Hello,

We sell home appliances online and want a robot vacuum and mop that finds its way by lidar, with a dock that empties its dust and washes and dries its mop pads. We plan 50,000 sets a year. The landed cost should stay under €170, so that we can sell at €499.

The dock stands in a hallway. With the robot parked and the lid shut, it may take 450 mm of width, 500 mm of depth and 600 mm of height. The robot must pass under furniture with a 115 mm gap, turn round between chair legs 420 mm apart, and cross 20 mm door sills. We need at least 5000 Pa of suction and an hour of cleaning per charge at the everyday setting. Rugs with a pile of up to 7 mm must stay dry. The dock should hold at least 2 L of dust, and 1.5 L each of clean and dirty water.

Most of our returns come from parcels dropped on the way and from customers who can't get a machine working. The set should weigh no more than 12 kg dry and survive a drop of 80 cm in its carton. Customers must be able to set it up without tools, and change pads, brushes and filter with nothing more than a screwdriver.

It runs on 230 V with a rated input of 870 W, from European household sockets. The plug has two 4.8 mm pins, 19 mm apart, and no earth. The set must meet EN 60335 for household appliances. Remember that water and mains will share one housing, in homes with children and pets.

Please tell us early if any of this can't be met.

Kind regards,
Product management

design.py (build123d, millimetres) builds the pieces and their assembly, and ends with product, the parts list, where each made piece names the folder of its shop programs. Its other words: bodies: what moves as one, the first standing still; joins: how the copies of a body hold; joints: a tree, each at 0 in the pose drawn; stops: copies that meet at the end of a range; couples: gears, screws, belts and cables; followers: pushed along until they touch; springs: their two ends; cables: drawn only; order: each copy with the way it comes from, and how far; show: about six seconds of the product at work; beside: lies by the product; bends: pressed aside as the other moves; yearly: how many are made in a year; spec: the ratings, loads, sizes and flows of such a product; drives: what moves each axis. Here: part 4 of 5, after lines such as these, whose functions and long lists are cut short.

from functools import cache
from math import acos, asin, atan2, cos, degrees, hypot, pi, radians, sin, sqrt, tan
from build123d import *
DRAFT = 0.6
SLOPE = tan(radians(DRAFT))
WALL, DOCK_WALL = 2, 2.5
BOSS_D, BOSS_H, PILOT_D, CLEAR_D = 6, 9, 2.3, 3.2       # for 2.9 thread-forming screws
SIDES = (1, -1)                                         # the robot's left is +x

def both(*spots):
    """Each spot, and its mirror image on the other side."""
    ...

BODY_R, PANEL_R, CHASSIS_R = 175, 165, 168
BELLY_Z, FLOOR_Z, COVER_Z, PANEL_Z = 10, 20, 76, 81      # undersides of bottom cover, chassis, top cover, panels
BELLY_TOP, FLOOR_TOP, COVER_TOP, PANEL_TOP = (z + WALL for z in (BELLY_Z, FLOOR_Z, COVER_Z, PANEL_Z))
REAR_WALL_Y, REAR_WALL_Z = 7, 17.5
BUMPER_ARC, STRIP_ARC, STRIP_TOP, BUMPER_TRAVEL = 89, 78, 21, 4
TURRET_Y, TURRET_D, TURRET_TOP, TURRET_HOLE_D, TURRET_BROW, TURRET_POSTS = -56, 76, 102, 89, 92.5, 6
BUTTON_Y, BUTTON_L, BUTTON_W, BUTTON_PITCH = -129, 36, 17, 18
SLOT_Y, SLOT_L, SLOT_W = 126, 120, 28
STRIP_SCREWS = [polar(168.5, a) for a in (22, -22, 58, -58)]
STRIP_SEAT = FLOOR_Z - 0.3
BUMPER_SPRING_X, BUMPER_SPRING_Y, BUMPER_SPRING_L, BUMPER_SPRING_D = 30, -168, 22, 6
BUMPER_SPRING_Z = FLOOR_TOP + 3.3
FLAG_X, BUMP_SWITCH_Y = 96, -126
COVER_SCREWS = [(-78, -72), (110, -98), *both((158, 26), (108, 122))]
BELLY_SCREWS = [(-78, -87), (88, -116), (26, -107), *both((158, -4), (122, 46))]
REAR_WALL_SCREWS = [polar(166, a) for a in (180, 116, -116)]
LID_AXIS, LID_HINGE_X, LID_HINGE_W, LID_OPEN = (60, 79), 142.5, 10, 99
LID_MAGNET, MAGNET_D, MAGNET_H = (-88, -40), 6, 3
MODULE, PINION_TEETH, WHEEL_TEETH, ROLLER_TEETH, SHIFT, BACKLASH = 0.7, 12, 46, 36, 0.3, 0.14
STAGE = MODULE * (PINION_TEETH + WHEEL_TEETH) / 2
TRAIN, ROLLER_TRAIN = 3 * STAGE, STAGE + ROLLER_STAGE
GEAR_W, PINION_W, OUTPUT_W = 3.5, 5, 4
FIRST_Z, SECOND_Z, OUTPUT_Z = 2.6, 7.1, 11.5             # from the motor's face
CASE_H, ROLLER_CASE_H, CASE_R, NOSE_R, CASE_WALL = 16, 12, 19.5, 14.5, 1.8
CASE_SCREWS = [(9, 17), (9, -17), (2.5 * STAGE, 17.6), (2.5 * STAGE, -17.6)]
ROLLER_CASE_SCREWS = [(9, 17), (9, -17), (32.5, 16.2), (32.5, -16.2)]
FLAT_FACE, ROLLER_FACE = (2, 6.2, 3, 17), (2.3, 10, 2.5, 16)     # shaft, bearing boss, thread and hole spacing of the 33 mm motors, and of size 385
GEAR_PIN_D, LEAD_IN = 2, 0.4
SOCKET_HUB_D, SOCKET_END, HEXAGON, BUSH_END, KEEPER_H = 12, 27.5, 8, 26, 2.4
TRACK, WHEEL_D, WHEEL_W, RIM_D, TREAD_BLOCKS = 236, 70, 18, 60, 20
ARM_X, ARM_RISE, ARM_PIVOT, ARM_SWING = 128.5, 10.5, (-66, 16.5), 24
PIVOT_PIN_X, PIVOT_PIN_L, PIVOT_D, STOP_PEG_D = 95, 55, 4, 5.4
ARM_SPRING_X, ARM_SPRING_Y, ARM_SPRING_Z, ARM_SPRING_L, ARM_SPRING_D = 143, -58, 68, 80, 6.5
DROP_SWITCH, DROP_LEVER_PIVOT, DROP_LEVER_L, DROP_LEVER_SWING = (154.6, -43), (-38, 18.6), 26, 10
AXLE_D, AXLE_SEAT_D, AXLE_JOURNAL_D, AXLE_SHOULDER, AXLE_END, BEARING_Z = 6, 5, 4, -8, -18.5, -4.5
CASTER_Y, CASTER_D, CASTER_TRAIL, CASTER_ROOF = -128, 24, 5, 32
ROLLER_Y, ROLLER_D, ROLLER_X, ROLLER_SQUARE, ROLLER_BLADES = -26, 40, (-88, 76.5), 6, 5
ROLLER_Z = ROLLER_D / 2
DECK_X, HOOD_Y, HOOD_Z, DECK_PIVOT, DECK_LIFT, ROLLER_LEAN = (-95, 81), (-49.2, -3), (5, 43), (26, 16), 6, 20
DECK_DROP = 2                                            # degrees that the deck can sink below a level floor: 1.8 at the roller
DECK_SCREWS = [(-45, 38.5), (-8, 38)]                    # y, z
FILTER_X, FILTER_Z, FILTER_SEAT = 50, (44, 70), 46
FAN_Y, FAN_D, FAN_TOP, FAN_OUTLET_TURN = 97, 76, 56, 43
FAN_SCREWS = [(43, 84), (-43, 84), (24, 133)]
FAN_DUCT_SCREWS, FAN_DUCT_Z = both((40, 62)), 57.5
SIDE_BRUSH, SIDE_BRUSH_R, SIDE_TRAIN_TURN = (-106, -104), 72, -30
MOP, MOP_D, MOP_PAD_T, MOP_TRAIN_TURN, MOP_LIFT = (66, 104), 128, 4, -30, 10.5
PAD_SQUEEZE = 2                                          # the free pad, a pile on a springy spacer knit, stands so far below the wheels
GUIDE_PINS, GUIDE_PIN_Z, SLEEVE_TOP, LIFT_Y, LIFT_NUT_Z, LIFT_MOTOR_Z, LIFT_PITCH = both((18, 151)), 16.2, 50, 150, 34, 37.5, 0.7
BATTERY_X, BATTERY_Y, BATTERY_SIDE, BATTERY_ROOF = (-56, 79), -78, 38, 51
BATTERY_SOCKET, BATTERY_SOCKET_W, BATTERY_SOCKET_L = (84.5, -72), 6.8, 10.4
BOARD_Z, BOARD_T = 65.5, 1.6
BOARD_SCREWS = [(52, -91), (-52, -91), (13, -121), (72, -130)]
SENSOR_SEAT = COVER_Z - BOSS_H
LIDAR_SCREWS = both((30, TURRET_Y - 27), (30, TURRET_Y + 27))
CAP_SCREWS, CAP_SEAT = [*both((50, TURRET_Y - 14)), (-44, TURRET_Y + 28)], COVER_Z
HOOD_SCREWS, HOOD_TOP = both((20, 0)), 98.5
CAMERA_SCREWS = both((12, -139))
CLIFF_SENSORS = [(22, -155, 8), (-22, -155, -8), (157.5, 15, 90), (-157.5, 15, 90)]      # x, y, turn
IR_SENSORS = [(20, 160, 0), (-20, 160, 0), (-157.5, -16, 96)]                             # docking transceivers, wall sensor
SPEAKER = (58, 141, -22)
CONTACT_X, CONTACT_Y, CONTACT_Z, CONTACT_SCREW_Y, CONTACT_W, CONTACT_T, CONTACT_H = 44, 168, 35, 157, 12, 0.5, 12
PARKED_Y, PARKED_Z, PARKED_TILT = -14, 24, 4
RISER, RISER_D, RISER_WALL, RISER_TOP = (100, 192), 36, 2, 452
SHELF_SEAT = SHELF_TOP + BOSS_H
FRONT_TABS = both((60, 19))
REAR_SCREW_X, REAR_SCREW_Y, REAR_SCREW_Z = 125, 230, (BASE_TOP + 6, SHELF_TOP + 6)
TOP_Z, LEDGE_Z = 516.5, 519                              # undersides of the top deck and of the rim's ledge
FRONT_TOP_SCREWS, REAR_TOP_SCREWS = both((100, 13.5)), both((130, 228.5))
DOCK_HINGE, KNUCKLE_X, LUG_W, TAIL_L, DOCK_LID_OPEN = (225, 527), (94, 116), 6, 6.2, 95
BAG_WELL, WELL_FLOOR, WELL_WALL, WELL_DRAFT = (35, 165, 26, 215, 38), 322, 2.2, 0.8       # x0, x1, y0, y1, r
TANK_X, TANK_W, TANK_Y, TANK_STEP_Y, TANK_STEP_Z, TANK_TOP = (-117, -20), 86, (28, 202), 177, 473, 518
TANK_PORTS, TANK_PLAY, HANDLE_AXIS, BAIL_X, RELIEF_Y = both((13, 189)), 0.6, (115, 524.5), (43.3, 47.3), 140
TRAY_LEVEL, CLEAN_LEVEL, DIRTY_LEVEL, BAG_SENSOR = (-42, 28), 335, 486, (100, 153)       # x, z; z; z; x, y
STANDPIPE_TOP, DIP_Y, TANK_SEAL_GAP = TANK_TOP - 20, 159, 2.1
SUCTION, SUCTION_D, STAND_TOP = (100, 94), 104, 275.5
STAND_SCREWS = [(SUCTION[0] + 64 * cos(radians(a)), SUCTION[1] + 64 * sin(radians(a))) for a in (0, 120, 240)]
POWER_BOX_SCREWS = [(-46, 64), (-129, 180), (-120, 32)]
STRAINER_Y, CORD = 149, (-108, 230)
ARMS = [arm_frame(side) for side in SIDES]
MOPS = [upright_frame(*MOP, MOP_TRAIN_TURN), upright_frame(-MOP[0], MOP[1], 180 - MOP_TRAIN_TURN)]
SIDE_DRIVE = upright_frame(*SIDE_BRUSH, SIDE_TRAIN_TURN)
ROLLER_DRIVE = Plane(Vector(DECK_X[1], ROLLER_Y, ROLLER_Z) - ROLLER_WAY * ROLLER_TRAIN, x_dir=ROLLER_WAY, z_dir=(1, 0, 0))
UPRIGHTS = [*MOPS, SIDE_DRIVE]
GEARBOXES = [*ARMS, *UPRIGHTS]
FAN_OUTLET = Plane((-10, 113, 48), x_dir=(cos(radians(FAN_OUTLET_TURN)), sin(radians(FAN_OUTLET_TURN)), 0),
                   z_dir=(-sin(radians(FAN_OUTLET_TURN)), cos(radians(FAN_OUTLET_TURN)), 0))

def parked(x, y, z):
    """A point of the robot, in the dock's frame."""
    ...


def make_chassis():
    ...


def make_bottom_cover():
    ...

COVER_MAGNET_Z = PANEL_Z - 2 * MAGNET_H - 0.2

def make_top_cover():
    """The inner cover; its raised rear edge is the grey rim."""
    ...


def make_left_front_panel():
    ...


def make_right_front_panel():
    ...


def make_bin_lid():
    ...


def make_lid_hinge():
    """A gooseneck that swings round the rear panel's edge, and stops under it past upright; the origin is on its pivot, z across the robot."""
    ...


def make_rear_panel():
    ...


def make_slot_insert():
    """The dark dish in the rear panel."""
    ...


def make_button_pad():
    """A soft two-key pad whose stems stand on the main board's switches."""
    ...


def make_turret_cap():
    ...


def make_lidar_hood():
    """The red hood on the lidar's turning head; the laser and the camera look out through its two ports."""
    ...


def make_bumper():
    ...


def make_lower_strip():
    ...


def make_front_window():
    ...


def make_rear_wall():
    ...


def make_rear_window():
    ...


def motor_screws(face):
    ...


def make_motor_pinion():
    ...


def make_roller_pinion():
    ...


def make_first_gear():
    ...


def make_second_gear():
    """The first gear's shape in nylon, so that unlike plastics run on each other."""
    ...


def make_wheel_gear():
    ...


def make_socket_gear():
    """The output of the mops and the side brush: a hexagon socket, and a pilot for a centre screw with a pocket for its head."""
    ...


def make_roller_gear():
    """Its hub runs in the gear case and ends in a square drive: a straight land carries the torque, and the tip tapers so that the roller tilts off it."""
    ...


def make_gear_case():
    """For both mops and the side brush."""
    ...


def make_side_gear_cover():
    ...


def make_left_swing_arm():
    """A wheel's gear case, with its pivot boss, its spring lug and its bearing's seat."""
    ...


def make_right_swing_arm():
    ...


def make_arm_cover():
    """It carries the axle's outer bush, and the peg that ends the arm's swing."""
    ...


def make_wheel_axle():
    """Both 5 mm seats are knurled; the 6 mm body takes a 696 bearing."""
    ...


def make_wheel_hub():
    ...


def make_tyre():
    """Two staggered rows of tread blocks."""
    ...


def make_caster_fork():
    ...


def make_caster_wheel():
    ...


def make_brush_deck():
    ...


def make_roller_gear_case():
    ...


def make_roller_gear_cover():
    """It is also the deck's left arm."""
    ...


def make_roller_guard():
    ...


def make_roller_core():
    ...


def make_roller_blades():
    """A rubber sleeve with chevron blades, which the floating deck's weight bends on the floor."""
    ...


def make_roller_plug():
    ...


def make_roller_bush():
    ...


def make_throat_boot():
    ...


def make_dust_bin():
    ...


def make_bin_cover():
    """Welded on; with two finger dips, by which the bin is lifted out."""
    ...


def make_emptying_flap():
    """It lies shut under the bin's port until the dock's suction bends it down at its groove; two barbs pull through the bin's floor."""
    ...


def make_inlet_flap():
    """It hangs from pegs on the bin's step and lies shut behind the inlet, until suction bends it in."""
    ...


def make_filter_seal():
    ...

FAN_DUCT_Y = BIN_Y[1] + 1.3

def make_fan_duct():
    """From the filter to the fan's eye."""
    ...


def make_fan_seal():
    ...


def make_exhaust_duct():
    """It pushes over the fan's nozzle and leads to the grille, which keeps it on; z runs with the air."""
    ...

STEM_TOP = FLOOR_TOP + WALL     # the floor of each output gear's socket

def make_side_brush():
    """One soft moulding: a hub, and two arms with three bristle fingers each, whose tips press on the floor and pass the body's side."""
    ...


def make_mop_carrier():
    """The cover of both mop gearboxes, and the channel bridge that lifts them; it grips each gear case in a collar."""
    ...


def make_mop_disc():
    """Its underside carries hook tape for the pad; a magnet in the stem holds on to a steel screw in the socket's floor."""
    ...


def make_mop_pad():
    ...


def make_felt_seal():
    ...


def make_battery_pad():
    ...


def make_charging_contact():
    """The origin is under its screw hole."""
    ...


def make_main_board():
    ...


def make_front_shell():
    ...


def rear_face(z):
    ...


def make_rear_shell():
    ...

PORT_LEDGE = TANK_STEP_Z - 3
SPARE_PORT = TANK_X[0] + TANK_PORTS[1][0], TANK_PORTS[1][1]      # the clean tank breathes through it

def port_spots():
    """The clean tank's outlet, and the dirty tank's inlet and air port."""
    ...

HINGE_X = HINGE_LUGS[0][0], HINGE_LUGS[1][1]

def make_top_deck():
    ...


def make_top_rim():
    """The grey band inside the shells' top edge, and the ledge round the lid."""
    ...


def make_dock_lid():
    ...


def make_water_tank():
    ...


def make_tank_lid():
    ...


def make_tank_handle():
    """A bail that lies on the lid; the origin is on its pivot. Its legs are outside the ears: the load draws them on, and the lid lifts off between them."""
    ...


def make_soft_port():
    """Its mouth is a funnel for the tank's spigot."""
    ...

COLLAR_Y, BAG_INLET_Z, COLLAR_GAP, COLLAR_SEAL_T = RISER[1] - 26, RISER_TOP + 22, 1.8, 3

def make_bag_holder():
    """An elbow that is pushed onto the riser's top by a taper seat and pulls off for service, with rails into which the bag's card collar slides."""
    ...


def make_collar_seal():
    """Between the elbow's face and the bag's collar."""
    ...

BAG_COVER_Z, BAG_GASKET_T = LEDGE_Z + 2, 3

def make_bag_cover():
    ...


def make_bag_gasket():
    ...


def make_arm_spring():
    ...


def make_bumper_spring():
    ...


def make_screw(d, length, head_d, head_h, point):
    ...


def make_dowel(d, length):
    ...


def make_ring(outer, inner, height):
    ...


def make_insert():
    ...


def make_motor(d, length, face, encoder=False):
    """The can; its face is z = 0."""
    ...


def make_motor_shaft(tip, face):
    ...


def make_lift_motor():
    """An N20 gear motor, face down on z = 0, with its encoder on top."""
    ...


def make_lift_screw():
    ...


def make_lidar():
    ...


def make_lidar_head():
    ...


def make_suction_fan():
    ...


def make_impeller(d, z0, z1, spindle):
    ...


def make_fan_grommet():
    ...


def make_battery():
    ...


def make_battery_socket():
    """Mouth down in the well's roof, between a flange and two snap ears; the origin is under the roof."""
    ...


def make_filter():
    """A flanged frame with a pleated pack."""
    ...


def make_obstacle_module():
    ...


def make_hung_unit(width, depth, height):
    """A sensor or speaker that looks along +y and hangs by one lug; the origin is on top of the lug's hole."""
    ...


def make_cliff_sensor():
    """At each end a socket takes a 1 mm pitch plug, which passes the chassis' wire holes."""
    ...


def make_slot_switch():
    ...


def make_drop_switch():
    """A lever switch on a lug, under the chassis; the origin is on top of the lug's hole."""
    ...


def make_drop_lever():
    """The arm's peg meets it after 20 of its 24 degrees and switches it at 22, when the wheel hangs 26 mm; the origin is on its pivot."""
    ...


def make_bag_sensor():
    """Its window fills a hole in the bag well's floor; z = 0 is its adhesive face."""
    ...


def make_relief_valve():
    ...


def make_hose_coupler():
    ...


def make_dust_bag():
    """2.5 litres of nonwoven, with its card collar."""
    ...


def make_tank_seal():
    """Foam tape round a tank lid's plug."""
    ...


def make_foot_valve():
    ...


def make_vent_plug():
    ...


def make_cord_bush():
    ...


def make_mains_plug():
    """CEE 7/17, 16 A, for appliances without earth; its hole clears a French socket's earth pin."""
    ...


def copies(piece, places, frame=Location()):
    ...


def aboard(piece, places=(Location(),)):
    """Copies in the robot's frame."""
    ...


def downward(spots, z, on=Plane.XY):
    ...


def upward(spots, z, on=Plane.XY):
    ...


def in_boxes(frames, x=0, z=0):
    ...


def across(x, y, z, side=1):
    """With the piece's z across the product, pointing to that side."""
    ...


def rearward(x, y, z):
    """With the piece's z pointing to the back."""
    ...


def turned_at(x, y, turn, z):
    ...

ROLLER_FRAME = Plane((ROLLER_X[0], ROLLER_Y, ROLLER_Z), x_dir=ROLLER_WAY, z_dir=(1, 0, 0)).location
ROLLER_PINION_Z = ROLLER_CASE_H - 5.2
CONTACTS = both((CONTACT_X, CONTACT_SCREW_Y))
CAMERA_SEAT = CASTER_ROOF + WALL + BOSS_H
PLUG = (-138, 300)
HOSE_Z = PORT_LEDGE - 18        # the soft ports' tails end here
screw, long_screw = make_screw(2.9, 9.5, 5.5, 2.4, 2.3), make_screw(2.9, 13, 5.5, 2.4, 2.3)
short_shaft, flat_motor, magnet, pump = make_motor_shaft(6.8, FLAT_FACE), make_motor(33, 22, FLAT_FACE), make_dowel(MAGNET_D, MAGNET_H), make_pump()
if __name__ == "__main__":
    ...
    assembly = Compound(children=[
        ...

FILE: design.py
        *copies(screw, downward(STAND_SCREWS + POWER_BOX_SCREWS, SHELF_SEAT + DOCK_WALL)),  # Housing screw
        make_front_shell(),  # Front shell-1
        *copies(screw, downward(FRONT_TABS, SHELF_SEAT + DOCK_WALL)),  # Front shell screw
        make_rear_shell(),  # Rear shell-1
        *copies(screw, [rearward(side * REAR_SCREW_X, REAR_SCREW_Y + WALL, z) for z in REAR_SCREW_Z for side in SIDES]),  # Rear shell screw
        rearward(CORD[0], rear_face(CORD[1] - 8), CORD[1]) * make_cord_bush(),  # Cord bush-1
        Pos(*PLUG) * make_mains_plug(),  # Mains plug-1
        make_top_deck(),  # Top deck-1
        *copies(make_soft_port(), downward(port_spots(), PORT_LEDGE)),  # Soft port
        *copies(make_hose_coupler(), downward(port_spots(), HOSE_Z)),  # Hose coupler
        Pos(*BAG_SENSOR, WELL_FLOOR - WELL_WALL) * make_bag_sensor(),  # Bag sensor-1
        make_top_rim(),  # Top rim-1
        *copies(long_screw, downward(FRONT_TOP_SCREWS + REAR_TOP_SCREWS, LEDGE_Z + WALL)),  # Rim screw
        make_bag_holder(),  # Bag holder-1
        rearward(RISER[0], COLLAR_Y + (BAG_INLET_Z - RISER_TOP + 12) * SLOPE, BAG_INLET_Z) * Rot(180 - DRAFT, 0, 0) * make_collar_seal(),  # Collar seal-1
        make_dust_bag(),  # Dust bag-1
        Pos(0, 0, BAG_COVER_Z - BAG_GASKET_T) * make_bag_gasket(),  # Bag gasket-1
        make_bag_cover(),  # Bag cover-1
        *copies(make_water_tank(), [Pos(x, 0) for x in TANK_X]),  # Water tank
        *copies(make_tank_lid(), [Pos(x, 0) for x in TANK_X]),  # Tank lid
        *copies(make_tank_seal(), [Pos(x, 0) for x in TANK_X]),  # Tank seal
        Pos(port_spots()[0][0], DIP_Y, WELL_FLOOR + WALL) * make_foot_valve(),  # Foot valve-1
        *copies(make_vent_plug(), downward([SPARE_PORT, port_spots()[2]], STANDPIPE_TOP)),  # Vent plug
        *copies(make_relief_valve(), [Pos(x, RELIEF_Y, TANK_TOP + WALL) for x in TANK_X]),  # Relief valve
        *copies(make_tank_handle(), [Pos(x, *HANDLE_AXIS) for x in TANK_X]),  # Tank handle
        *copies(make_dowel(3, 6), [Pos(x, 0) * across(BAIL_X[1] - 6.2, *HANDLE_AXIS, side) for x in TANK_X for side in SIDES]),  # Handle pin
        make_dock_lid(),  # Dock lid-1
        *copies(make_dowel(3, 35), [across(sum(HINGE_X) / 2 - 17.5, *DOCK_HINGE, side) for side in SIDES]),  # Lid pin

        *aboard(make_chassis()),  # Chassis-1
        *aboard(make_left_swing_arm(), in_boxes(ARMS[:1])),  # Left swing arm-1
        *aboard(make_right_swing_arm(), in_boxes(ARMS[1:])),  # Right swing arm-1
        *aboard(make_arm_cover(), in_boxes(ARMS)),  # Arm cover
        *aboard(make_motor(33, 22, FLAT_FACE, encoder=True), [ARMS[0].location, ARMS[1].location * Rot(0, 0, 180)]),  # Wheel motor
        *aboard(short_shaft, in_boxes(ARMS)),  # Wheel motor shaft
        *aboard(make_gear_case(), in_boxes(UPRIGHTS)),  # Gear case
        *aboard(flat_motor, in_boxes(MOPS)),  # Mop motor
        *aboard(short_shaft, in_boxes(MOPS)),  # Mop motor shaft
        *aboard(flat_motor, in_boxes([SIDE_DRIVE])),  # Side brush motor-1
        *aboard(short_shaft, in_boxes([SIDE_DRIVE])),  # Side brush motor shaft-1
        *aboard(make_motor(27.7, 38, ROLLER_FACE), in_boxes([ROLLER_DRIVE])),  # Roller motor-1
        *aboard(make_motor_shaft(ROLLER_PINION_Z + 4.6, ROLLER_FACE), in_boxes([ROLLER_DRIVE])),  # Roller motor shaft-1
        *aboard(make_screw(3, 5, 5.6, 2.4, 0.4), [p for f in GEARBOXES for p in downward(motor_screws(FLAT_FACE), WALL, f)]),  # Motor screw
        *aboard(make_screw(2.5, 5, 5, 2.1, 0.3), downward(motor_screws(ROLLER_FACE), WALL, ROLLER_DRIVE)),  # Roller motor screw
        *aboard(make_motor_pinion(), in_boxes(GEARBOXES, 0, 2.2)),  # Motor pinion
        *aboard(make_roller_pinion(), in_boxes([ROLLER_DRIVE], 0, ROLLER_PINION_Z)),  # Roller pinion-1
        *aboard(make_first_gear(), in_boxes(GEARBOXES, STAGE, FIRST_Z) + upward([(STAGE, 0)], FIRST_Z + GEAR_W + PINION_W, ROLLER_DRIVE)),  # First gear
        *aboard(make_second_gear(), in_boxes(GEARBOXES, 2 * STAGE, SECOND_Z)),  # Second gear
        *aboard(make_wheel_gear(), in_boxes(ARMS, TRAIN, OUTPUT_Z)),  # Wheel gear
        *aboard(make_socket_gear(), in_boxes(UPRIGHTS, TRAIN, OUTPUT_Z)),  # Socket gear
        *aboard(make_roller_gear(), in_boxes([ROLLER_DRIVE], ROLLER_TRAIN, FIRST_Z)),  # Roller gear-1
        *aboard(make_dowel(GEAR_PIN_D, CASE_H), [p for f in GEARBOXES for p in downward([(STAGE, 0), (2 * STAGE, 0)], 1, f)]),  # Gear pin
        *aboard(make_dowel(GEAR_PIN_D, ROLLER_CASE_H), in_boxes([ROLLER_DRIVE], STAGE, 1)),  # Roller gear pin-1
        *aboard(screw, [p for f in GEARBOXES for p in downward(CASE_SCREWS, CASE_H + WALL, f)][:-2] + downward(ROLLER_CASE_SCREWS, ROLLER_CASE_H + WALL, ROLLER_DRIVE)),  # Gearbox screw
        *aboard(long_screw, downward(CASE_SCREWS[2:], CASE_H + 2 * WALL, SIDE_DRIVE)),  # Side drive screw
        *aboard(make_ring(15, 9.4, 5), in_boxes(ARMS, TRAIN, BEARING_Z)),  # Axle bearing outer ring
        *aboard(make_ring(8.9, AXLE_D, 5), in_boxes(ARMS, TRAIN, BEARING_Z)),  # Axle bearing inner ring
        *aboard(make_wheel_axle(), in_boxes(ARMS, TRAIN)),  # Wheel axle
        *aboard(make_wheel_hub(), in_boxes(ARMS, TRAIN)),  # Wheel hub
        *aboard(make_tyre(), in_boxes(ARMS, TRAIN)),  # Tyre
        *aboard(make_dowel(PIVOT_D, PIVOT_PIN_L), [across(PIVOT_PIN_X, *ARM_PIVOT, side) for side in SIDES]),  # Arm pivot pin
        *aboard(make_arm_spring(), [rearward(side * ARM_SPRING_X, ARM_SPRING_Y, ARM_SPRING_Z) for side in SIDES]),  # Arm spring
        *aboard(make_drop_switch(), downward(both(DROP_SWITCH), FLOOR_Z)),  # Wheel-drop switch
        *aboard(make_drop_lever(), [Pos(side * DROP_SWITCH[0], *DROP_LEVER_PIVOT) for side in SIDES]),  # Wheel-drop lever
        *aboard(make_caster_fork(), [Pos(0, CASTER_Y)]),  # Caster fork-1
        *aboard(make_dowel(PIVOT_D, 16), [Pos(0, CASTER_Y, 26.2)]),  # Caster stem-1
        *aboard(make_caster_wheel(), [across(0, CASTER_Y + CASTER_TRAIL, CASTER_D / 2)]),  # Caster wheel-1
        *aboard(make_dowel(3, 20), [across(-10, CASTER_Y + CASTER_TRAIL, CASTER_D / 2)]),  # Caster axle-1
        *aboard(make_brush_deck()),  # Brush deck-1
        *aboard(make_roller_gear_case(), in_boxes([ROLLER_DRIVE])),  # Roller gear case-1
        *aboard(make_roller_gear_cover(), in_boxes([ROLLER_DRIVE])),  # Roller gear cover-1
        *aboard(screw, [across(DECK_X[1] + WALL, y, z) for y, z in DECK_SCREWS]),  # Deck screw
        *aboard(make_roller_core(), [ROLLER_FRAME]),  # Roller core-1
        *aboard(make_roller_blades(), [ROLLER_FRAME]),  # Roller blades-1
        *aboard(make_roller_plug(), [ROLLER_FRAME]),  # Roller plug-1
        *aboard(make_dowel(3, 14), [ROLLER_FRAME * Pos(0, 0, -7)]),  # Roller pin-1
        *aboard(make_roller_bush(), [across(ROLLER_X[0], ROLLER_Y, ROLLER_Z)]),  # Roller bush-1
        *aboard(make_roller_guard()),  # Roller guard-1
        *aboard(make_throat_boot()),  # Throat boot-1

        *aboard(make_side_gear_cover(), in_boxes([SIDE_DRIVE])),  # Side gear cover-1
        *aboard(make_side_brush(), [turned_at(*SIDE_BRUSH, 30, 0)]),  # Side brush-1
        *aboard(long_screw, upward([SIDE_BRUSH], STEM_TOP - 1.5)),  # Brush screw-1
        *aboard(make_felt_seal(), in_boxes(UPRIGHTS, TRAIN, BUSH_END)),  # Felt seal
        *aboard(make_mop_carrier()),  # Mop carrier-1
        *aboard(make_mop_disc(), [turned_at(x, y, 30, 0) for x, y in both(MOP)]),  # Mop disc
        *aboard(make_mop_pad(), downward(both(MOP), -PAD_SQUEEZE)),  # Mop pad
        *aboard(screw, upward(both(MOP), STEM_TOP + KEEPER_H)),  # Keeper screw
        *aboard(magnet, downward(both(MOP), STEM_TOP - MAGNET_H)),  # Disc magnet
        *aboard(make_dowel(PIVOT_D, 50), downward(GUIDE_PINS, GUIDE_PIN_Z)),  # Guide pin
        *aboard(make_insert(), [Pos(0, LIFT_Y, LIFT_NUT_Z)]),  # Lift nut-1
        *aboard(make_lift_motor(), [Pos(0, LIFT_Y, LIFT_MOTOR_Z)]),  # Lift motor-1
        *aboard(make_lift_screw(), [Pos(0, LIFT_Y, LIFT_MOTOR_Z)]),  # Lift screw-1
        *aboard(make_screw(1.6, 3, 3.2, 1.3, 0.2), upward(both((4.5, LIFT_Y)), LIFT_MOTOR_Z - 1.5)),  # Lift motor screw
        *aboard(make_suction_fan()),  # Suction fan-1
        *aboard(make_impeller(65, 41.5, 52, 28.05), [Pos(0, FAN_Y)]),  # Fan impeller-1
        *aboard(make_fan_grommet(), downward(FAN_SCREWS, FLOOR_TOP + BOSS_H)),  # Fan grommet
        *aboard(long_screw, downward(FAN_SCREWS, FLOOR_TOP + BOSS_H + 4.5)),  # Fan screw
        *aboard(make_fan_seal(), [Pos(0, FAN_Y, FAN_TOP)]),  # Fan seal-1
        *aboard(make_fan_duct()),  # Fan duct-1
        *aboard(screw, downward(FAN_DUCT_SCREWS, FAN_DUCT_Z + WALL)),  # Fan duct screw
        *aboard(make_filter_seal(), [rearward(0, FAN_DUCT_Y - 2, sum(FILTER_Z) / 2 + 0.5)]),  # Filter seal-1
        *aboard(make_exhaust_duct(), [FAN_OUTLET.location * Pos(0, 0, 22)]),  # Exhaust duct-1
        *aboard(make_charging_contact(), downward(CONTACTS, CONTACT_Z)),  # Charging contact
        *aboard(screw, downward(CONTACTS, CONTACT_Z + CONTACT_T)),  # Contact screw
        *aboard(make_obstacle_module()),  # Obstacle module-1
        *aboard(screw, downward(CAMERA_SCREWS, CAMERA_SEAT + WALL) + upward(both(DROP_SWITCH), FLOOR_Z - WALL)),  # Sensor screw
        *aboard(make_battery(), [Pos(0, BATTERY_Y, BELLY_TOP)]),  # Battery-1
        *aboard(make_battery_socket(), [Pos(*BATTERY_SOCKET, BATTERY_ROOF)]),  # Battery socket-1
        *aboard(make_battery_pad(), [Pos(sum(BATTERY_X) / 2, BATTERY_Y, BATTERY_ROOF - 1.5)]),  # Battery pad-1
        *aboard(make_bottom_cover()),  # Bottom cover-1
        *aboard(make_cliff_sensor(), [turned_at(*spot, BELLY_TOP) for spot in CLIFF_SENSORS]),  # Cliff sensor
        *aboard(screw, upward(BELLY_SCREWS, FLOOR_Z - WALL)),  # Bottom cover screw
        *aboard(make_main_board(), [Pos(0, 0, BOARD_Z)]),  # Main board-1
        *aboard(make_slot_switch(), downward(both((FLAG_X, BUMP_SWITCH_Y)), BOARD_Z + BOARD_T)),  # Bumper switch
        *aboard(screw, downward(BOARD_SCREWS, BOARD_Z + BOARD_T)),  # Board screw
        *aboard(make_rear_wall()),  # Rear wall-1
        *aboard(make_rear_window()),  # Rear window-1
        *aboard(screw, upward(REAR_WALL_SCREWS, REAR_WALL_Z)),  # Rear wall screw
        *aboard(make_top_cover()),  # Top cover-1
        *aboard(screw, downward(COVER_SCREWS, FLOOR_TOP + BOSS_H + WALL)),  # Top cover screw
        *aboard(make_hung_unit(16, 5, 10), [turned_at(*spot, SENSOR_SEAT) for spot in IR_SENSORS]),  # Infrared sensor
        *aboard(make_hung_unit(30, 10, 24), [turned_at(*SPEAKER, SENSOR_SEAT)]),  # Speaker-1
        *aboard(make_lidar(), [Pos(0, TURRET_Y)]),  # Lidar-1
        *aboard(make_lidar_head(), [Pos(0, TURRET_Y)]),  # Lidar head-1
        *aboard(screw, upward(LIDAR_SCREWS + IR_SENSORS + [SPEAKER], SENSOR_SEAT - WALL)),  # Hanger screw
        *aboard(make_lidar_hood(), [Pos(0, TURRET_Y)]),  # Lidar hood-1
        *aboard(screw, downward([(x, y + TURRET_Y) for x, y in HOOD_SCREWS], HOOD_TOP - 5 + WALL)),  # Hood screw
        *aboard(make_turret_cap(), [Pos(0, TURRET_Y)]),  # Turret cap-1
        *aboard(screw, downward(CAP_SCREWS, CAP_SEAT + 1.6)),  # Turret screw
        *aboard(make_bumper()),  # Bumper-1
        *aboard(make_front_window()),  # Front window-1
        *aboard(make_bumper_spring(), [rearward(side * BUMPER_SPRING_X, BUMPER_SPRING_Y, BUMPER_SPRING_Z) for side in SIDES]),  # Bumper spring
        *aboard(make_lower_strip()),  # Lower strip-1
        *aboard(screw, upward(STRIP_SCREWS, STRIP_SEAT - WALL)),  # Strip screw
        *aboard(make_dust_bin()),  # Dust bin-1
        *aboard(make_bin_cover()),  # Bin cover-1
        *aboard(make_filter()),  # Filter-1
        *aboard(make_emptying_flap(), [Pos(0, 0, FLOOR_TOP)]),  # Emptying flap-1
        *aboard(make_inlet_flap()),  # Inlet flap-1
        *aboard(make_button_pad(), [Pos(0, BUTTON_Y, COVER_TOP)]),  # Button pad-1
        *aboard(make_slot_insert(), [Pos(0, SLOT_Y, COVER_TOP)]),  # Slot insert-1
        *aboard(make_bin_lid()),  # Bin lid-1
        *aboard(magnet, [Pos(*LID_MAGNET, z) for z in (COVER_MAGNET_Z, PANEL_Z - MAGNET_H)]),  # Lid magnet
        *aboard(make_lid_hinge(), [across(side * LID_HINGE_X, *LID_AXIS) for side in SIDES]),  # Lid hinge
        *aboard(make_left_front_panel()),  # Left front panel-1
        *aboard(make_right_front_panel()),  # Right front panel-1
        *aboard(make_rear_panel()),  # Rear panel-1
    ])


# ======== The product

WHITE, GREY, PALE, DARK, BLACK = "#f6f4f6 plastic", "#918b89 plastic", "#b4b0b2 plastic", "#232325 plastic", "black plastic"
TAPPING, LONG_TAPPING = {"bought": "TAPPING 2.9x9.5"}, {"bought": "TAPPING 2.9x13"}


def made(material, finish, *names, **more):
    return {name: {"folder": name.lower().replace(" ", "_"), "material": material, "finish": finish, **more} for name in names}


def bought(what, grams, finish, material, **more):
    return {"bought": what, "grams": grams, "finish": finish, "material": material, **more}


def tapped(d, pitch, spots, z0, z1, male=False):
    return [{"male": male, "d": d, "pitch": pitch, "from": [x, y, z0], "to": [x, y, z1]} for x, y in spots]


def motor(name, what, grams, face=FLAT_FACE):
    what, threads = f"{what}, knurled shaft", tapped(face[2], {3: 0.5, 2.5: 0.45}[face[2]], motor_screws(face), 0, -4)
    return {name: bought(what, grams, "zinc steel", "steel", threads=threads), f"{name} shaft": bought(what, 0.5, "steel", "steel")}


LIFT_MOTOR = "N20 gear motor 12 V 0.6 W, 170 rpm, with Hall encoder and M4 lead screw"
DROP = "lever microswitch 30 V 0.1 A"
LIDAR = "lidar scanner with its own motor, 5 V 2 W, 300 rpm, 8 m"
FAN = "brushless suction fan motor 14.4 V 55 W, 6000 Pa, with driver"
EMPTIER = "vacuum motor 230 V 800 W, double insulated, with thermal cut-out"

PIECES = {
    **made("ABS", WHITE, "Front shell", "Rear shell", "Dock lid", "Left front panel", "Right front panel", "Bin lid", "Rear panel", "Bumper", "Rear wall", "Turret cap"),
    **made("PC", WHITE, "Lid hinge"),
    **made("ABS", GREY, "Ramp", "Dock base", "Duct cover", "Lower strip", "Wash tray", "Strainer", "Mop disc", "Roller guard"),
    **made("ABS", PALE, "Top rim", "Top deck", "Top cover", "Bag cover", "Bag holder", "Tank lid"),
    **made("ABS", DARK, "Bay liner", "Chassis", "Bottom cover", "Brush deck", "Left swing arm", "Right swing arm", "Gear case", "Side gear cover", "Mop carrier",
           "Roller gear cover", "Wheel hub", "Fan duct", "Exhaust duct", "Roller core", "Roller plug"),
    **made("ABS V0", BLACK, "Shelf", "Power box", "Motor stand", "Dryer duct"),
    **made("ABS", "clear", "Dust bin", "Bin cover"),
    **made("PC", "#1d0f0c plastic", "Front window", "Rear window"),
    **made("PC", BLACK, "Slot insert"),
    **made("PC", "#a5101c plastic", "Lidar hood"),
    **made("PP", "#dfe4e8 plastic", "Water tank"),
    **made("PP", GREY, "Tank handle"),
    **made("PVC", GREY, "Dust riser"),
    **made("acetal (POM)", "white plastic", "First gear", "Wheel gear", "Socket gear", "Roller gear", "Roller bush", "Caster wheel"),
    **made("PA6", "#d9d2b8 plastic", "Motor pinion", "Roller pinion", "Second gear"),
    **made("acetal (POM)", DARK, "Arm cover"),
    **made("PA6", DARK, "Caster fork", "Roller gear case"),
    **made("TPE", "black rubber", "Tyre", "Side brush"),
    **made("rubber", "#55585c rubber", "Roller blades"),
    **made("silicone", "#d6d0d4 rubber", "Button pad"),
    **made("silicone", "#55585c rubber", "Throat boot", "Port gasket", "Soft port", "Emptying flap", "Inlet flap"),
    **made("foam", "black foam", "Filter seal", "Fan seal", "Battery pad", "Bag gasket", "Collar seal", "Motor ring"),       # closed-cell EPDM
    **made("felt", "grey felt", "Felt seal"),
    **made("fabric", "#c9ced4 fabric", "Mop pad"),
    **made("cold-heading steel C10C", "zinc steel", "Wheel axle"),
    **made("spring steel", "steel", "Arm spring"),
    **made("stainless steel 304", "stainless steel", "Bumper spring"),
    **made("brass C260", "nickel", "Charging contact"),
    **made("phosphor bronze", "nickel", "Dock contact", flexible=True),
    **made("FR4", "green", "Main board", "Dock board"),
    **{f"{name} screw": TAPPING for name in ("Liner", "Dock contact", "Beacon", "Shelf", "Dock board", "Unit", "Housing", "Front shell", "Rear shell", "Gearbox", "Deck", "Duct", "Keeper",
                                             "Fan duct", "Contact", "Sensor", "Bottom cover", "Board", "Rear wall", "Top cover", "Hanger", "Hood", "Turret", "Strip")},
    **{f"{name} screw": LONG_TAPPING for name in ("Rim", "Side drive", "Fan", "Brush")},
    "Motor screw": {"bought": "ISO7045 M3x5"},       # all three with a locking patch
    "Roller motor screw": {"bought": "ISO7045 M2.5x5"},
    "Lift motor screw": {"bought": "ISO7045 M1.6x3"},
    **{name: {"bought": f"ISO2338 {size}"} for name, size in (("Gear pin", "2x16"), ("Roller gear pin", "2x12"), ("Arm pivot pin", "4x55"))},      # shut in at both ends
    **{name: bought(f"stainless pin {size}, knurled at one end", grams, "stainless steel", "stainless steel") for name, size, grams in (
        ("Handle pin", "3 x 6", 0.3), ("Lid pin", "3 x 35", 1.9), ("Caster stem", "4 x 16", 1.6), ("Caster axle", "3 x 20", 1.1), ("Roller pin", "3 x 14", 0.8), ("Guide pin", "4 x 50", 4.9))},
    "Axle bearing outer ring": {"bought": "BEARING 696"},        # the sealed kind, 2RS
    "Axle bearing inner ring": {"bought": "BEARING 696"},
    "Disc magnet": {"bought": "MAGNET 6x3"},
    "Lid magnet": {"bought": "MAGNET 6x3"},
    "Foot": {"bought": "FOOT 10x3"},
    "Lift nut": {"bought": "INSERT M4x6"},
    **motor("Wheel motor", "brushed DC motor 14.4 V 6 W, 5000 rpm, 33 x 22, with Hall encoder", 72),
    **motor("Mop motor", "brushed DC motor 14.4 V 7 W, 10000 rpm, 33 x 22", 66),
    **motor("Side brush motor", "brushed DC motor 14.4 V 2 W, 9000 rpm, 33 x 22", 60),
    **motor("Roller motor", "brushed DC motor 385, 14.4 V 18 W, 14000 rpm", 78, ROLLER_FACE),
    "Lift motor": bought(LIFT_MOTOR, 12, "brass", "steel", threads=tapped(1.6, 0.35, both((4.5, 0)), 0, 2.2)),
    "Lift screw": bought(LIFT_MOTOR, 2, "steel", "steel", threads=tapped(4, LIFT_PITCH, [(0, 0)], -1, -18.5, male=True)),
    "Lidar": bought(LIDAR, 115, BLACK, "ABS"),
    "Lidar head": bought(LIDAR, 45, BLACK, "ABS"),
    "Suction fan": bought(FAN, 135, BLACK, "PA6-GF30"),
    "Fan impeller": bought(FAN, 25, BLACK, "PA6-GF30"),
    "Fan grommet": bought("rubber grommet 9 x 3.2", 0.3, "black rubber", "rubber"),
    "Battery": bought("lithium-ion pack 14.4 V 5200 mAh, eight 18650 cells, with protection and thermistor", 400, "#2b5fa8 plastic", "PVC"),
    "Battery socket": bought("snap-in panel socket Micro-Fit 3.0, 3 poles, 8 A, with lead", 4, BLACK, "PA6"),
    "Filter": bought("pleated E11 filter 100 x 26 x 10", 14, "white paper", "paper"),
    "Obstacle module": bought("line-laser obstacle camera 5 V 1 W", 22, BLACK, "ABS"),
    "Cliff sensor": bought("infrared cliff sensor 3.3 V", 2, BLACK, "ABS"),
    "Infrared sensor": bought("infrared transceiver for docking and walls 3.3 V", 2, BLACK, "ABS"),
    "Speaker": bought("boxed speaker 8 ohm 1 W", 14, BLACK, "ABS"),
    "Bumper switch": bought("slotted optical switch 3.3 V", 0.5, BLACK, "PC"),
    "Wheel-drop switch": bought(DROP, 2, BLACK, "PA6"),
    "Wheel-drop lever": bought(DROP, 0.3, "stainless steel", "stainless steel"),
    "Emptying motor": bought(EMPTIER, 900, "zinc steel", "steel"),
    "Emptying impeller": bought(EMPTIER, 60, "aluminium", "aluminium"),
    "Feed pump": bought("diaphragm water pump 20 V 4 W", 70, "white plastic", "PP"),
    "Air pump": bought("diaphragm vacuum pump 20 V 5 W", 70, "white plastic", "PP"),
    "Power supply": bought("enclosed power supply 230 V to 20 V 72 W, class II, with fuse", 190, BLACK, "PC"),
    "Motor relay": bought("enclosed relay, coil 20 V, contact 230 V 10 A", 35, BLACK, "PBT-GF30"),
    "Mains fuse": bought("enclosed mains terminal block with fuse 230 V T6.3 A", 15, BLACK, "PA6"),
    "Tank seal": bought("self-adhesive closed-cell foam tape 5 x 3", 1, "black foam", "foam"),
    "Foot valve": bought("foot valve with strainer for 5 mm hose, opens at 10 kPa", 6, "white plastic", "PP"),
    "Vent plug": bought("barbed vent plug with water-stop membrane, 5 mm", 1, "white plastic", "PP"),
    "Dryer heater": bought("PTC air heater 20 V 30 W with thermostat and thermal fuse", 50, "aluminium", "aluminium"),
    "Dryer blower": bought("centrifugal blower 20 V 3 W", 65, BLACK, "PBT-GF30"),
    "Beacon": bought("infrared docking beacon with receiver 5 V 0.3 W", 5, BLACK, "ABS"),
    "Level sensor": bought("self-adhesive capacitive water level sensor 3.3 V", 3, BLACK, "ABS"),
    "Bag sensor": bought("self-adhesive infrared reflex sensor 3.3 V", 1.5, BLACK, "ABS"),
    "Relief valve": bought("press-in vacuum relief valve 6 mm, opens at 7 kPa", 0.5, "white plastic", "PP"),
    "Hose coupler": bought("straight barbed hose coupler 4 mm", 0.3, "white plastic", "PP"),
    "Dust bag": bought("nonwoven dust bag 2.5 L with card collar", 25, "white fabric", "fabric"),
    "Cord bush": bought("strain-relief cord grommet and clamp, 12 mm", 2, "white rubber", "rubber"),
    "Mains plug": bought("two-pin mains plug CEE 7/17, 230 V 16 A", 30, "white plastic", "PVC"),
}


def of(piece, first, last=None):
    """The names of a run of copies."""
    return [f"{piece}-{k}" for k in range(first, (last or first) + 1)]


def way(x, y, z, frame=Plane.XY):
    """A direction in the robot, or in one of its gearboxes, in the dock's frame."""
    return [round(v, 6) for v in (frame.x_dir * x + frame.y_dir * y + frame.z_dir * z).rotate(Axis.X, PARKED_TILT)]


UP, DOWN, AHEAD, BEHIND, LEFT, RIGHT = way(0, 0, 1), way(0, 0, -1), way(0, -1, 0), way(0, 1, 0), [1, 0, 0], [-1, 0, 0]
ABOVE, BELOW, FRONT, BACK = [0, 0, 1], [0, 0, -1], [0, -1, 0], [0, 1, 0]


def put(copies, start=None, travel=30):
    step = {"put": [copies] if isinstance(copies, str) else copies}
    return step | ({"from": start, "travel": travel} if start else {})


def along(copy, *moves):
    return {"put": [copy], "path": list(moves)}


def fitted(name, steps, start, travel):
    """A group that is built aside and then put in."""
    return [{"group": name, "steps": steps}, put(f"@{name}", start, travel)]


def copies_in(steps):
    return [name for step in steps for name in (copies_in(step["steps"]) if "group" in step else step["put"]) if name[0] != "@"]


# ---- The six gear trains: name, frame, case, motor, its number, output gear
TRAINS = [("left wheel", ARMS[0], "Left swing arm-1", "Wheel motor", 1, "Wheel gear-1"), ("right wheel", ARMS[1], "Right swing arm-1", "Wheel motor", 2, "Wheel gear-2"),
          ("left mop", MOPS[0], "Gear case-1", "Mop motor", 1, "Socket gear-1"), ("right mop", MOPS[1], "Gear case-2", "Mop motor", 2, "Socket gear-2"),
          ("side brush", SIDE_DRIVE, "Gear case-3", "Side brush motor", 1, "Socket gear-3"), ("roller", ROLLER_DRIVE, "Roller gear case-1", "Roller motor", 1, "Roller gear-1")]
CARRIED_BY = ["left arm", "right arm", "mop carrier", "mop carrier", "robot", "deck"]


def gear_pins(k):
    return of("Gear pin", 2 * k - 1, 2 * k) if k < 6 else ["Roller gear pin-1"]


def pinion(k):
    return f"Motor pinion-{k}" if k < 6 else "Roller pinion-1"


def motor_fixings(k):
    return of("Motor screw", 2 * k - 1, 2 * k) if k < 6 else of("Roller motor screw", 1, 2)


def case_parts(k):
    _, _, case, kind, number, _ = TRAINS[k - 1]
    return [case, f"{kind}-{number}", *motor_fixings(k), *gear_pins(k)]


def case_steps(k):
    """A gear case with its motor, pinion and pins."""
    _, frame, case, kind, number, _ = TRAINS[k - 1]
    out, back = way(0, 0, 1, frame), way(0, 0, -1, frame)
    return [put(case), put([f"{kind}-{number}", f"{kind} shaft-{number}"], back), put(motor_fixings(k), out), put(pinion(k), out), put(gear_pins(k), out)]


def gear_steps(k):
    _, frame, *_, output = TRAINS[k - 1]
    return [put(gear, way(0, 0, 1, frame)) for gear in (f"First gear-{k}", f"Second gear-{k}", output)]


def socket_steps(k):
    """A mop's gearbox, with the magnet's keeper in its output gear."""
    return [*case_steps(k), *gear_steps(k), put(f"Keeper screw-{k - 2}", DOWN)]


def wheel_steps(k):
    out, back = (LEFT, RIGHT)[::SIDES[k - 1]]
    return [*case_steps(k), put([f"Axle bearing outer ring-{k}", f"Axle bearing inner ring-{k}"], out), put(f"Wheel axle-{k}", back, 50), *gear_steps(k),
            put(f"Arm cover-{k}", out), put(of("Gearbox screw", 4 * k - 3, 4 * k), out), put(f"Arm pivot pin-{k}", out, 70),
            *fitted(f"wheel {k}", [put(f"Wheel hub-{k}"), put(f"Tyre-{k}", out)], back, 40)]


DECK_STEPS = [
    put("Brush deck-1"), *fitted("roller drive", case_steps(6), LEFT, 60), put(of("Deck screw", 1, 2), LEFT),
    *fitted("roller", [put("Roller core-1"), put("Roller blades-1", LEFT, 180), put("Roller plug-1", RIGHT), put("Roller pin-1", RIGHT), put("Roller bush-1", RIGHT)], DOWN, 50),
    put("Roller gear-1", LEFT), put("First gear-6", LEFT), put("Roller gear cover-1", LEFT), put(of("Gearbox screw", 19, 22), LEFT), put("Roller guard-1", DOWN), put("Throat boot-1", BEHIND)]
MOP_STEPS = [
    put("Mop carrier-1"), *fitted("left mop gearbox", socket_steps(3), UP, 40), *fitted("right mop gearbox", socket_steps(4), UP, 40), put(of("Gearbox screw", 9, 16), DOWN),
    put(of("Felt seal", 1, 2), DOWN), put(["Lift motor-1", "Lift screw-1"], UP), put(of("Lift motor screw", 1, 2), DOWN)]
TOP_STEPS = [
    put("Top cover-1"), put("Lid magnet-1", UP), put(["Lidar-1", "Lidar head-1"], DOWN, 50), put([*of("Infrared sensor", 1, 3), "Speaker-1"], DOWN), put(of("Hanger screw", 1, 8), DOWN),
    put("Lidar hood-1", UP), put(of("Hood screw", 1, 2), UP), put("Turret cap-1", UP), put(of("Turret screw", 1, 3), UP)]
ROBOT_STEPS = [
    put("Chassis-1"), put([*of("Guide pin", 1, 2), "Lift nut-1"], UP, 70),
    *fitted("left wheel module", wheel_steps(1), DOWN, 90), *fitted("right wheel module", wheel_steps(2), DOWN, 90), put(of("Arm spring", 1, 2), UP),
    *fitted("brush deck", DECK_STEPS, DOWN, 80),
    *fitted("caster", [put("Caster fork-1"), put("Caster stem-1", UP), put("Caster wheel-1", DOWN), put("Caster axle-1", LEFT, 40)], DOWN, 50),
    *fitted("side drive", [*case_steps(5), *gear_steps(5), put("Side gear cover-1", DOWN), put(of("Gearbox screw", 17, 18), DOWN), put("Felt seal-3", DOWN)], UP, 80),
    put(of("Side drive screw", 1, 2), DOWN), *fitted("mop unit", MOP_STEPS, UP, 80), put("Obstacle module-1", UP, 60), put(of("Sensor screw", 1, 2), UP, 60),
    *[put([f"Wheel-drop switch-{k}", f"Wheel-drop lever-{k}"], DOWN) for k in (1, 2)], put(of("Sensor screw", 3, 4), DOWN),
    put(of("Charging contact", 1, 2), UP, 60), put(of("Contact screw", 1, 2), UP, 50),
    *fitted("fan", [put(["Suction fan-1", "Fan impeller-1"]), put([*of("Fan grommet", 1, 3), "Fan seal-1"], UP), put("Exhaust duct-1", way(0, 0, 1, FAN_OUTLET))], UP, 70), put(of("Fan screw", 1, 3), UP, 60),
    *fitted("fan duct", [put("Fan duct-1"), put("Filter seal-1", AHEAD)], UP, 50), put(of("Fan duct screw", 1, 2), UP),
    put(["Battery socket-1", "Battery pad-1"], DOWN, 60), put("Battery-1", DOWN, 60),
    *fitted("bottom cover", [put("Bottom cover-1"), put(of("Cliff sensor", 1, 4), UP)], DOWN, 40), put(of("Bottom cover screw", 1, 7), DOWN),
    *fitted("main board", [put("Main board-1"), put(of("Bumper switch", 1, 2), UP)], UP, 30), put(of("Board screw", 1, 4), UP),
    *fitted("rear wall", [put("Rear wall-1"), put("Rear window-1", BEHIND)], BEHIND, 190), put(of("Rear wall screw", 1, 3), DOWN),
    put(of("Bumper spring", 1, 2), AHEAD, 40), *fitted("top cover", TOP_STEPS, UP, 70), put(of("Top cover screw", 1, 6), UP, 70),
    *fitted("bumper", [put("Bumper-1"), put("Front window-1", AHEAD)], AHEAD, 190), put("Lower strip-1", DOWN), put(of("Strip screw", 1, 4), DOWN),
    *fitted("bin", [put("Dust bin-1"), put("Emptying flap-1", DOWN), put("Inlet flap-1", UP, 60), put("Filter-1", BEHIND), put("Bin cover-1", UP)], UP, 80), put(["Button pad-1", "Slot insert-1"], UP),
    *fitted("bin lid", [put("Bin lid-1"), put([*of("Lid hinge", 1, 2), "Lid magnet-2"], DOWN)], UP, 40), put("Left front panel-1", UP), put("Right front panel-1", UP), put("Rear panel-1", UP),
    put("Side brush-1", DOWN), put("Brush screw-1", DOWN, 40),
    *[step for k in (1, 2) for step in fitted(f"mop {k}", [put(f"Mop disc-{k}"), put(f"Disc magnet-{k}", UP), put(f"Mop pad-{k}", DOWN)], DOWN, 30)]]
DOCK_STEPS = [
    put("Dock base-1"), put(["Duct cover-1", *of("Foot", 1, 4)], BELOW), put(of("Duct screw", 1, 6), BELOW), put("Port gasket-1", ABOVE),
    *fitted("liner", [put("Bay liner-1"), put([*of("Dock contact", 1, 2), "Beacon-1", "Level sensor-1"], BACK, 40), put([*of("Dock contact screw", 1, 2), "Beacon screw-1"], BACK)], ABOVE, 60),
    put(of("Liner screw", 1, 4), ABOVE, 200), put("Dryer duct-1", BACK, 80), put("Shelf-1", ABOVE), put(of("Shelf screw", 1, 6), ABOVE), put("Dust riser-1", ABOVE, 220),
    put("Dryer heater-1", ABOVE, 50), put(["Dryer blower-1", "Feed pump-1", "Air pump-1", "Power supply-1", "Motor relay-1", "Mains fuse-1", "Dock board-1"], ABOVE),
    put([*of("Unit screw", 1, 12), *of("Dock board screw", 1, 4)], ABOVE), put(["Motor stand-1", "Power box-1"], ABOVE, 80), put(of("Housing screw", 1, 6), ABOVE),
    *fitted("emptying motor", [put(["Emptying motor-1", "Emptying impeller-1"]), put("Motor ring-1", BELOW, 70), put("Motor ring-2", ABOVE)], ABOVE, 80),
    put("Front shell-1", FRONT, 200), put(of("Front shell screw", 1, 2), ABOVE, 330),
    *fitted("top deck", [put("Top deck-1"), put(of("Soft port", 1, 3), ABOVE, 80), put([*of("Hose coupler", 1, 3), "Bag sensor-1"], BELOW), put(of("Level sensor", 2, 3), BACK)], ABOVE, 230),
    # the hoses and the sensors' plugs go on from behind, before the rear shell closes the tower
    put("Rear shell-1", BACK, 130), put(of("Rear shell screw", 1, 4), BACK), put("Cord bush-1", BACK), put("Mains plug-1", ABOVE), put("Top rim-1", ABOVE), put(of("Rim screw", 1, 4), ABOVE),
    *fitted("bag holder", [put("Bag holder-1"), put("Collar seal-1", FRONT)], ABOVE, 100), put("Dust bag-1", ABOVE, 220), *fitted("bag cover", [put("Bag cover-1"), put("Bag gasket-1", BELOW)], ABOVE, 30),
    *[step for k in (1, 2) for step in fitted(f"tank {k}", [put(f"Water tank-{k}"), put([f"Vent plug-{k}", *["Foot valve-1"] * (k == 1)], ABOVE, 200),
                                                             *fitted(f"tank lid {k}", [put(f"Tank lid-{k}"), put(f"Tank seal-{k}", BELOW), put(f"Relief valve-{k}", ABOVE)], ABOVE, 30),
                                                             put(f"Tank handle-{k}", ABOVE), put(f"Handle pin-{2 * k - 1}", LEFT), put(f"Handle pin-{2 * k}", RIGHT)], ABOVE, 220)],
    put("Dock lid-1", ABOVE), along("Lid pin-1", [-38, 0, 0], [0, 0, 30]), along("Lid pin-2", [38, 0, 0], [0, 0, 30]),
    along("Wash tray-1", [0, 0, 17], [0, -30, 0], [0, 0, 20], [0, -200, 0]), along("Strainer-1", [0, 0, 34], [0, -220, 0]), along("Ramp-1", [0, 0, 16], [0, -60, 0]),
    {"group": "robot", "steps": ROBOT_STEPS}, along("@robot", [0, -6, 0], [0, -10, 10], [0, -340, 0])]

MOVING = {
    **{arm: [*case_parts(k), f"Arm cover-{k}", *of("Gearbox screw", 4 * k - 3, 4 * k), f"Axle bearing outer ring-{k}", f"Arm pivot pin-{k}"] for k, arm in ((1, "left arm"), (2, "right arm"))},
    **{TRAINS[k - 1][0]: [f"{piece}-{k}" for piece in ("Wheel axle", "Wheel gear", "Wheel hub", "Tyre", "Axle bearing inner ring")] for k in (1, 2)},
    "mop carrier": ["Mop carrier-1", *case_parts(3), *case_parts(4), *of("Gearbox screw", 9, 16), *of("Felt seal", 1, 2), "Lift motor-1", *of("Lift motor screw", 1, 2)],
    "lift screw": ["Lift screw-1"],
    **{TRAINS[k + 1][0]: [f"{piece}-{k}" for piece in ("Socket gear", "Keeper screw", "Disc magnet", "Mop disc", "Mop pad")] for k in (1, 2)},
    "side brush": ["Socket gear-3", "Side brush-1", "Brush screw-1"],
    "deck": ["Brush deck-1", *case_parts(6), "Roller gear cover-1", *of("Deck screw", 1, 2), *of("Gearbox screw", 19, 22), "Roller bush-1", "Roller guard-1", "Throat boot-1"],
    "roller": ["Roller gear-1", "Roller core-1", "Roller blades-1", "Roller plug-1", "Roller pin-1"],
    **{f"{name} rotor": [f"{kind} shaft-{number}", pinion(k)] for k, (name, _, _, kind, number, _) in enumerate(TRAINS, 1)},
    **{f"{name} first gear": [f"First gear-{k}"] for k, (name, *_) in enumerate(TRAINS, 1)},
    **{f"{name} second gear": [f"Second gear-{k}"] for k, (name, *_) in enumerate(TRAINS[:5], 1)},
    **{f"{name} drop lever": [f"Wheel-drop lever-{k}"] for k, name in ((1, "left"), (2, "right"))},
    "caster fork": ["Caster fork-1", "Caster stem-1", "Caster axle-1"],
    "caster wheel": ["Caster wheel-1"],
    "bumper": ["Bumper-1", "Front window-1", "Lower strip-1", *of("Strip screw", 1, 4)],
    "bin lid": ["Bin lid-1", *of("Lid hinge", 1, 2), "Lid magnet-2"],
    "lidar": ["Lidar head-1", "Lidar hood-1", *of("Hood screw", 1, 2)],
    "fan": ["Fan impeller-1"],
}
BODIES = {
    "dock": ["Dock base-1"], "dock lid": ["Dock lid-1"], "emptying impeller": ["Emptying impeller-1"],
    "clean tank handle": ["Tank handle-1", *of("Handle pin", 1, 2)], "dirty tank handle": ["Tank handle-2", *of("Handle pin", 3, 4)],
    "robot": [name for name in copies_in(ROBOT_STEPS) if not any(name in body for body in MOVING.values())], **MOVING}


def joins(kind, *pairs):
    """Each pair is a copy or a list of copies, and the copy that they are joined to."""
    return [[name, other, kind] for names, other in pairs for name in ([names] if isinstance(names, str) else names)]


JOINS = [
    *joins("weld", (of("Lid hinge", 1, 2), "Bin lid-1"), ("Bin cover-1", "Dust bin-1"), ("Roller plug-1", "Roller core-1")),      # ultrasonic
    *joins("glue", ([*of("Foot", 1, 4), "Dust riser-1"], "Dock base-1"), ("Collar seal-1", "Bag holder-1"), ("Bag gasket-1", "Bag cover-1"), (of("Felt seal", 1, 2), "Mop carrier-1"),
           ("Felt seal-3", "Side gear cover-1"), ("Fan seal-1", "Suction fan-1"), ("Filter seal-1", "Fan duct-1"), (of("Motor ring", 1, 2), "Emptying motor-1"),
           ("Battery pad-1", "Chassis-1"), ("Rear window-1", "Rear wall-1"), *[(f"Disc magnet-{k}", f"Mop disc-{k}") for k in (1, 2)], *[(f"Tank seal-{k}", f"Tank lid-{k}") for k in (1, 2)],
           ("Level sensor-1", "Bay liner-1"), ([*of("Level sensor", 2, 3), "Bag sensor-1"], "Top deck-1"), ("Lid magnet-1", "Top cover-1"), ("Lid magnet-2", "Bin lid-1"),
           ("Front window-1", "Bumper-1"), ("Mop pad-1", "Mop disc-1"), ("Mop pad-2", "Mop disc-2")),       # hook tape is glued to the discs, and the pads peel off it
    # The heater, exhaust duct, cliff sensors, outer rings, gear pins and pivot pins are only pushed in, and are shut in by their neighbours;
    # the lift nut is set hot
    *joins("press", ("Port gasket-1", "Dock base-1"), ("Dryer heater-1", "Dryer duct-1"), ("Bag holder-1", "Dust riser-1"), *[(f"Hose coupler-{k}", f"Soft port-{k}") for k in (1, 2, 3)],
           (of("Lid pin", 1, 2), "Top deck-1"), (["Caster stem-1", "Caster axle-1"], "Caster fork-1"),
           ("Roller blades-1", "Roller core-1"), ("Roller pin-1", "Roller plug-1"), ("Throat boot-1", "Brush deck-1"), ([*of("Guide pin", 1, 2), "Lift nut-1"], "Chassis-1"),
           ("Exhaust duct-1", "Suction fan-1"), (of("Cliff sensor", 1, 4), "Bottom cover-1"), (["Filter-1", "Inlet flap-1"], "Dust bin-1")),
    *[join for k in (1, 2) for join in joins(
        "press", ([f"Tank seal-{k}", f"Vent plug-{k}"], f"Water tank-{k}"), (f"Relief valve-{k}", f"Tank lid-{k}"), (of("Handle pin", 2 * k - 1, 2 * k), f"Tank handle-{k}"),
        ([f"Axle bearing outer ring-{k}", f"Arm pivot pin-{k}"], TRAINS[k - 1][2]),
        ([f"Axle bearing inner ring-{k}", f"Wheel gear-{k}", f"Wheel hub-{k}"], f"Wheel axle-{k}"))],
    *[join for k, (_, _, case, kind, number, _) in enumerate(TRAINS, 1) for join in joins("press", (gear_pins(k), case), (pinion(k), f"{kind} shaft-{number}"))],
    *joins("overmould", ("Tyre-1", "Wheel hub-1"), ("Tyre-2", "Wheel hub-2")),
    *joins("magnet", ("Disc magnet-1", "Keeper screw-1"), ("Disc magnet-2", "Keeper screw-2")),
    *joins("snap", ("Roller guard-1", "Brush deck-1"), (["Left front panel-1", "Right front panel-1", "Rear panel-1"], "Top cover-1"),
           ("Emptying flap-1", "Dust bin-1"), (of("Soft port", 1, 3), "Top deck-1"), ("Cord bush-1", "Rear shell-1"), ("Battery socket-1", "Chassis-1")),
    *joins("solder", (of("Bumper switch", 1, 2), "Main board-1")),
    *joins("rests", (["Ramp-1", "Wash tray-1"], "Dock base-1"), ("Strainer-1", "Wash tray-1"), ("Dust bag-1", "Bag holder-1"), ([*of("Water tank", 1, 2), "Bag gasket-1"], "Top deck-1"),
           ("Foot valve-1", "Water tank-1"), ("Dust bin-1", "Chassis-1")),
]


def hinge(name, on, at, axis, **more):
    return {"name": name, "type": "hinge", "on": on, "moves": name, "at": list(at), "axis": axis, **more}


def shafts(k):
    """A train's shafts from its output back to its motor: body, gear, distance from the motor."""
    name, *_, output = TRAINS[k - 1]
    late = [(name, output, TRAIN), (f"{name} second gear", f"Second gear-{k}", 2 * STAGE)] if k < 6 else [(name, output, ROLLER_TRAIN)]
    return [*late, (f"{name} first gear", f"First gear-{k}", STAGE), (f"{name} rotor", pinion(k), 0)]


def train_joints(k):
    frame = TRAINS[k - 1][1]
    axis = LEFT if k in (1, 2, 6) else UP
    return [hinge(body, CARRIED_BY[k - 1], parked(*frame.from_local_coords((x, 0, OUTPUT_Z))), axis, **{"after": AWAY} if body == "side brush" else {}) for body, _, x in shafts(k)]


LIFT_TURNS = 360 * MOP_LIFT / LIFT_PITCH
LIFTED = {"lift screw": LIFT_TURNS}
DRIVE_OUT, OFF_RAMP = PARKED_Z / sin(radians(PARKED_TILT)), 200       # until the wheels are on the floor; until they have passed the lip
AWAY = LIFTED | {"travel.slide": DRIVE_OUT, "travel.turn": PARKED_TILT}

JOINTS = [
    hinge("dock lid", "dock", (0, *DOCK_HINGE), RIGHT, range=[0, DOCK_LID_OPEN]),
    *[hinge(name, "dock", (x, *HANDLE_AXIS), RIGHT, range=[0, 180], after={"dock lid": DOCK_LID_OPEN}, holds_by="hand") for name, x in zip(("clean tank handle", "dirty tank handle"), TANK_X)],
    hinge("emptying impeller", "dock", (*SUCTION, 300), ABOVE),
    {"name": "travel", "type": "turn-slide", "on": "dock", "moves": "robot", "at": list(parked(0, 0, WHEEL_D / 2)), "axis": AHEAD, "about": RIGHT,
     "range": {"slide": [0, DRIVE_OUT], "turn": [0, PARKED_TILT]}, "after": LIFTED, "lifts_off": True, "comes_out": True},
    *[hinge(name, "robot", parked(side * ARM_X, *ARM_PIVOT), RIGHT, range=[0, ARM_SWING], after=AWAY, lifted=True) for name, side in zip(("left arm", "right arm"), SIDES)],
    *[hinge(f"{name} drop lever", "robot", parked(side * DROP_SWITCH[0], *DROP_LEVER_PIVOT), RIGHT, range=[0, DROP_LEVER_SWING]) for name, side in zip(("left", "right"), SIDES)],
    {"name": "mop lift", "type": "slide", "on": "robot", "moves": "mop carrier", "at": list(parked(0, LIFT_Y, LIFT_NUT_Z)), "axis": UP, "range": [0, MOP_LIFT]},
    hinge("lift screw", "mop carrier", parked(0, LIFT_Y, LIFT_MOTOR_Z), UP, range=[0, LIFT_TURNS]),
    hinge("deck", "robot", parked(0, *DECK_PIVOT), RIGHT, range=[-DECK_DROP, DECK_LIFT], after=AWAY, lifted=True, holds_by="load"),       # it floats: the floor carries it on the roller
    *[joint for k in range(1, 7) for joint in train_joints(k)],
    hinge("caster fork", "robot", parked(0, CASTER_Y, CASTER_ROOF), UP),
    hinge("caster wheel", "caster fork", parked(0, CASTER_Y + CASTER_TRAIL, CASTER_D / 2), LEFT),
    {"name": "bumper", "type": "slide", "on": "robot", "moves": "bumper", "at": list(parked(0, -BODY_R, FLOOR_Z)), "axis": BEHIND, "range": [0, BUMPER_TRAVEL]},
    hinge("bin lid", "robot", parked(0, *LID_AXIS), RIGHT, range=[0, LID_OPEN], after=AWAY),
    hinge("lidar", "robot", parked(0, TURRET_Y, COVER_Z), UP),
    hinge("fan", "robot", parked(0, FAN_Y, 45), UP),
]
COUPLES = [
    *[{"follows": fast, "drive": slow, "ratio": -(ROLLER_TEETH if slow == "roller" else WHEEL_TEETH) / PINION_TEETH, "between": [small, wheel]}
      for k in range(1, 7) for (slow, wheel, _), (fast, small, _) in zip(shafts(k), shafts(k)[1:])],
    {"follows": "mop lift", "drive": "lift screw", "ratio": LIFT_PITCH / 360, "between": ["Lift nut-1", "Lift screw-1"]},
]


def drive(joint, by, rated, peak, rpm):
    return {"joint": joint, "by": by, "rated": rated, "peak": peak, "speed": 6 * rpm}


DRIVES = [
    *[drive(name, [f"{kind}-{number}", f"{kind} shaft-{number}"], *rating)
      for (name, _, _, kind, number, _), rating in zip(TRAINS, [(0.3, 0.6, 90)] * 2 + [(0.2, 0.4, 180)] * 2 + [(0.04, 0.12, 160), (0.08, 0.2, 1200)])],
    drive("lift screw", ["Lift motor-1", "Lift screw-1"], 0.015, 0.04, 170),
    drive("lidar", ["Lidar-1", "Lidar head-1"], 0.005, 0.01, 300),
    drive("fan", ["Suction fan-1", "Fan impeller-1"], 0.012, 0.02, 30000),
    drive("emptying impeller", ["Emptying motor-1", "Emptying impeller-1"], 0.15, 0.3, 28000),
]


def course(start, end, points):
    """Each point of a way with its heading, which inside follows the chords on either side."""
    chords = [Vector(b) - Vector(a) for a, b in zip(points, points[1:])]
    headings = [Vector(start), *[a / a.length ** 2 + b / b.length ** 2 for a, b in zip(chords, chords[1:])], Vector(end)]
    return [(point, tuple(heading.normalized())) for point, heading in zip(points, headings)]


def line(d, start, end, points, finish="black rubber"):
    """A cable or hose of the dock."""
    return {"d": d, "finish": finish, "through": [["dock", list(point), [round(v, 4) for v in heading]] for point, heading in course(start, end, points)]}


def lead(d, start, end, points, ends_on="robot"):
    """A lead from a socket of the main board, in the robot's frame; d is the thickness of a flat one."""
    bodies = ["robot"] * (len(points) - 1) + [ends_on]
    return {"d": d, "finish": "black rubber", "through": [[body, list(parked(*point)), way(*heading)] for body, (point, heading) in zip(bodies, course(start, end, points))]}


def twin(cable):
    """A thin lead as its plus and its minus core, side by side; signal cores lie between them."""
    aside, cores = Vector(1, 1, 1), {"red rubber": [], "black rubber": []}
    for body, point, heading in cable["through"]:
        aside = (aside - Vector(heading) * aside.dot(Vector(heading))).normalized()
        for core, side in zip(cores.values(), SIDES):
            core.append([body, [round(v, 2) for v in Vector(point) + aside * side * cable["d"] / 2], heading])
    return [cable | {"finish": finish, "through": core} for finish, core in cores.items()]
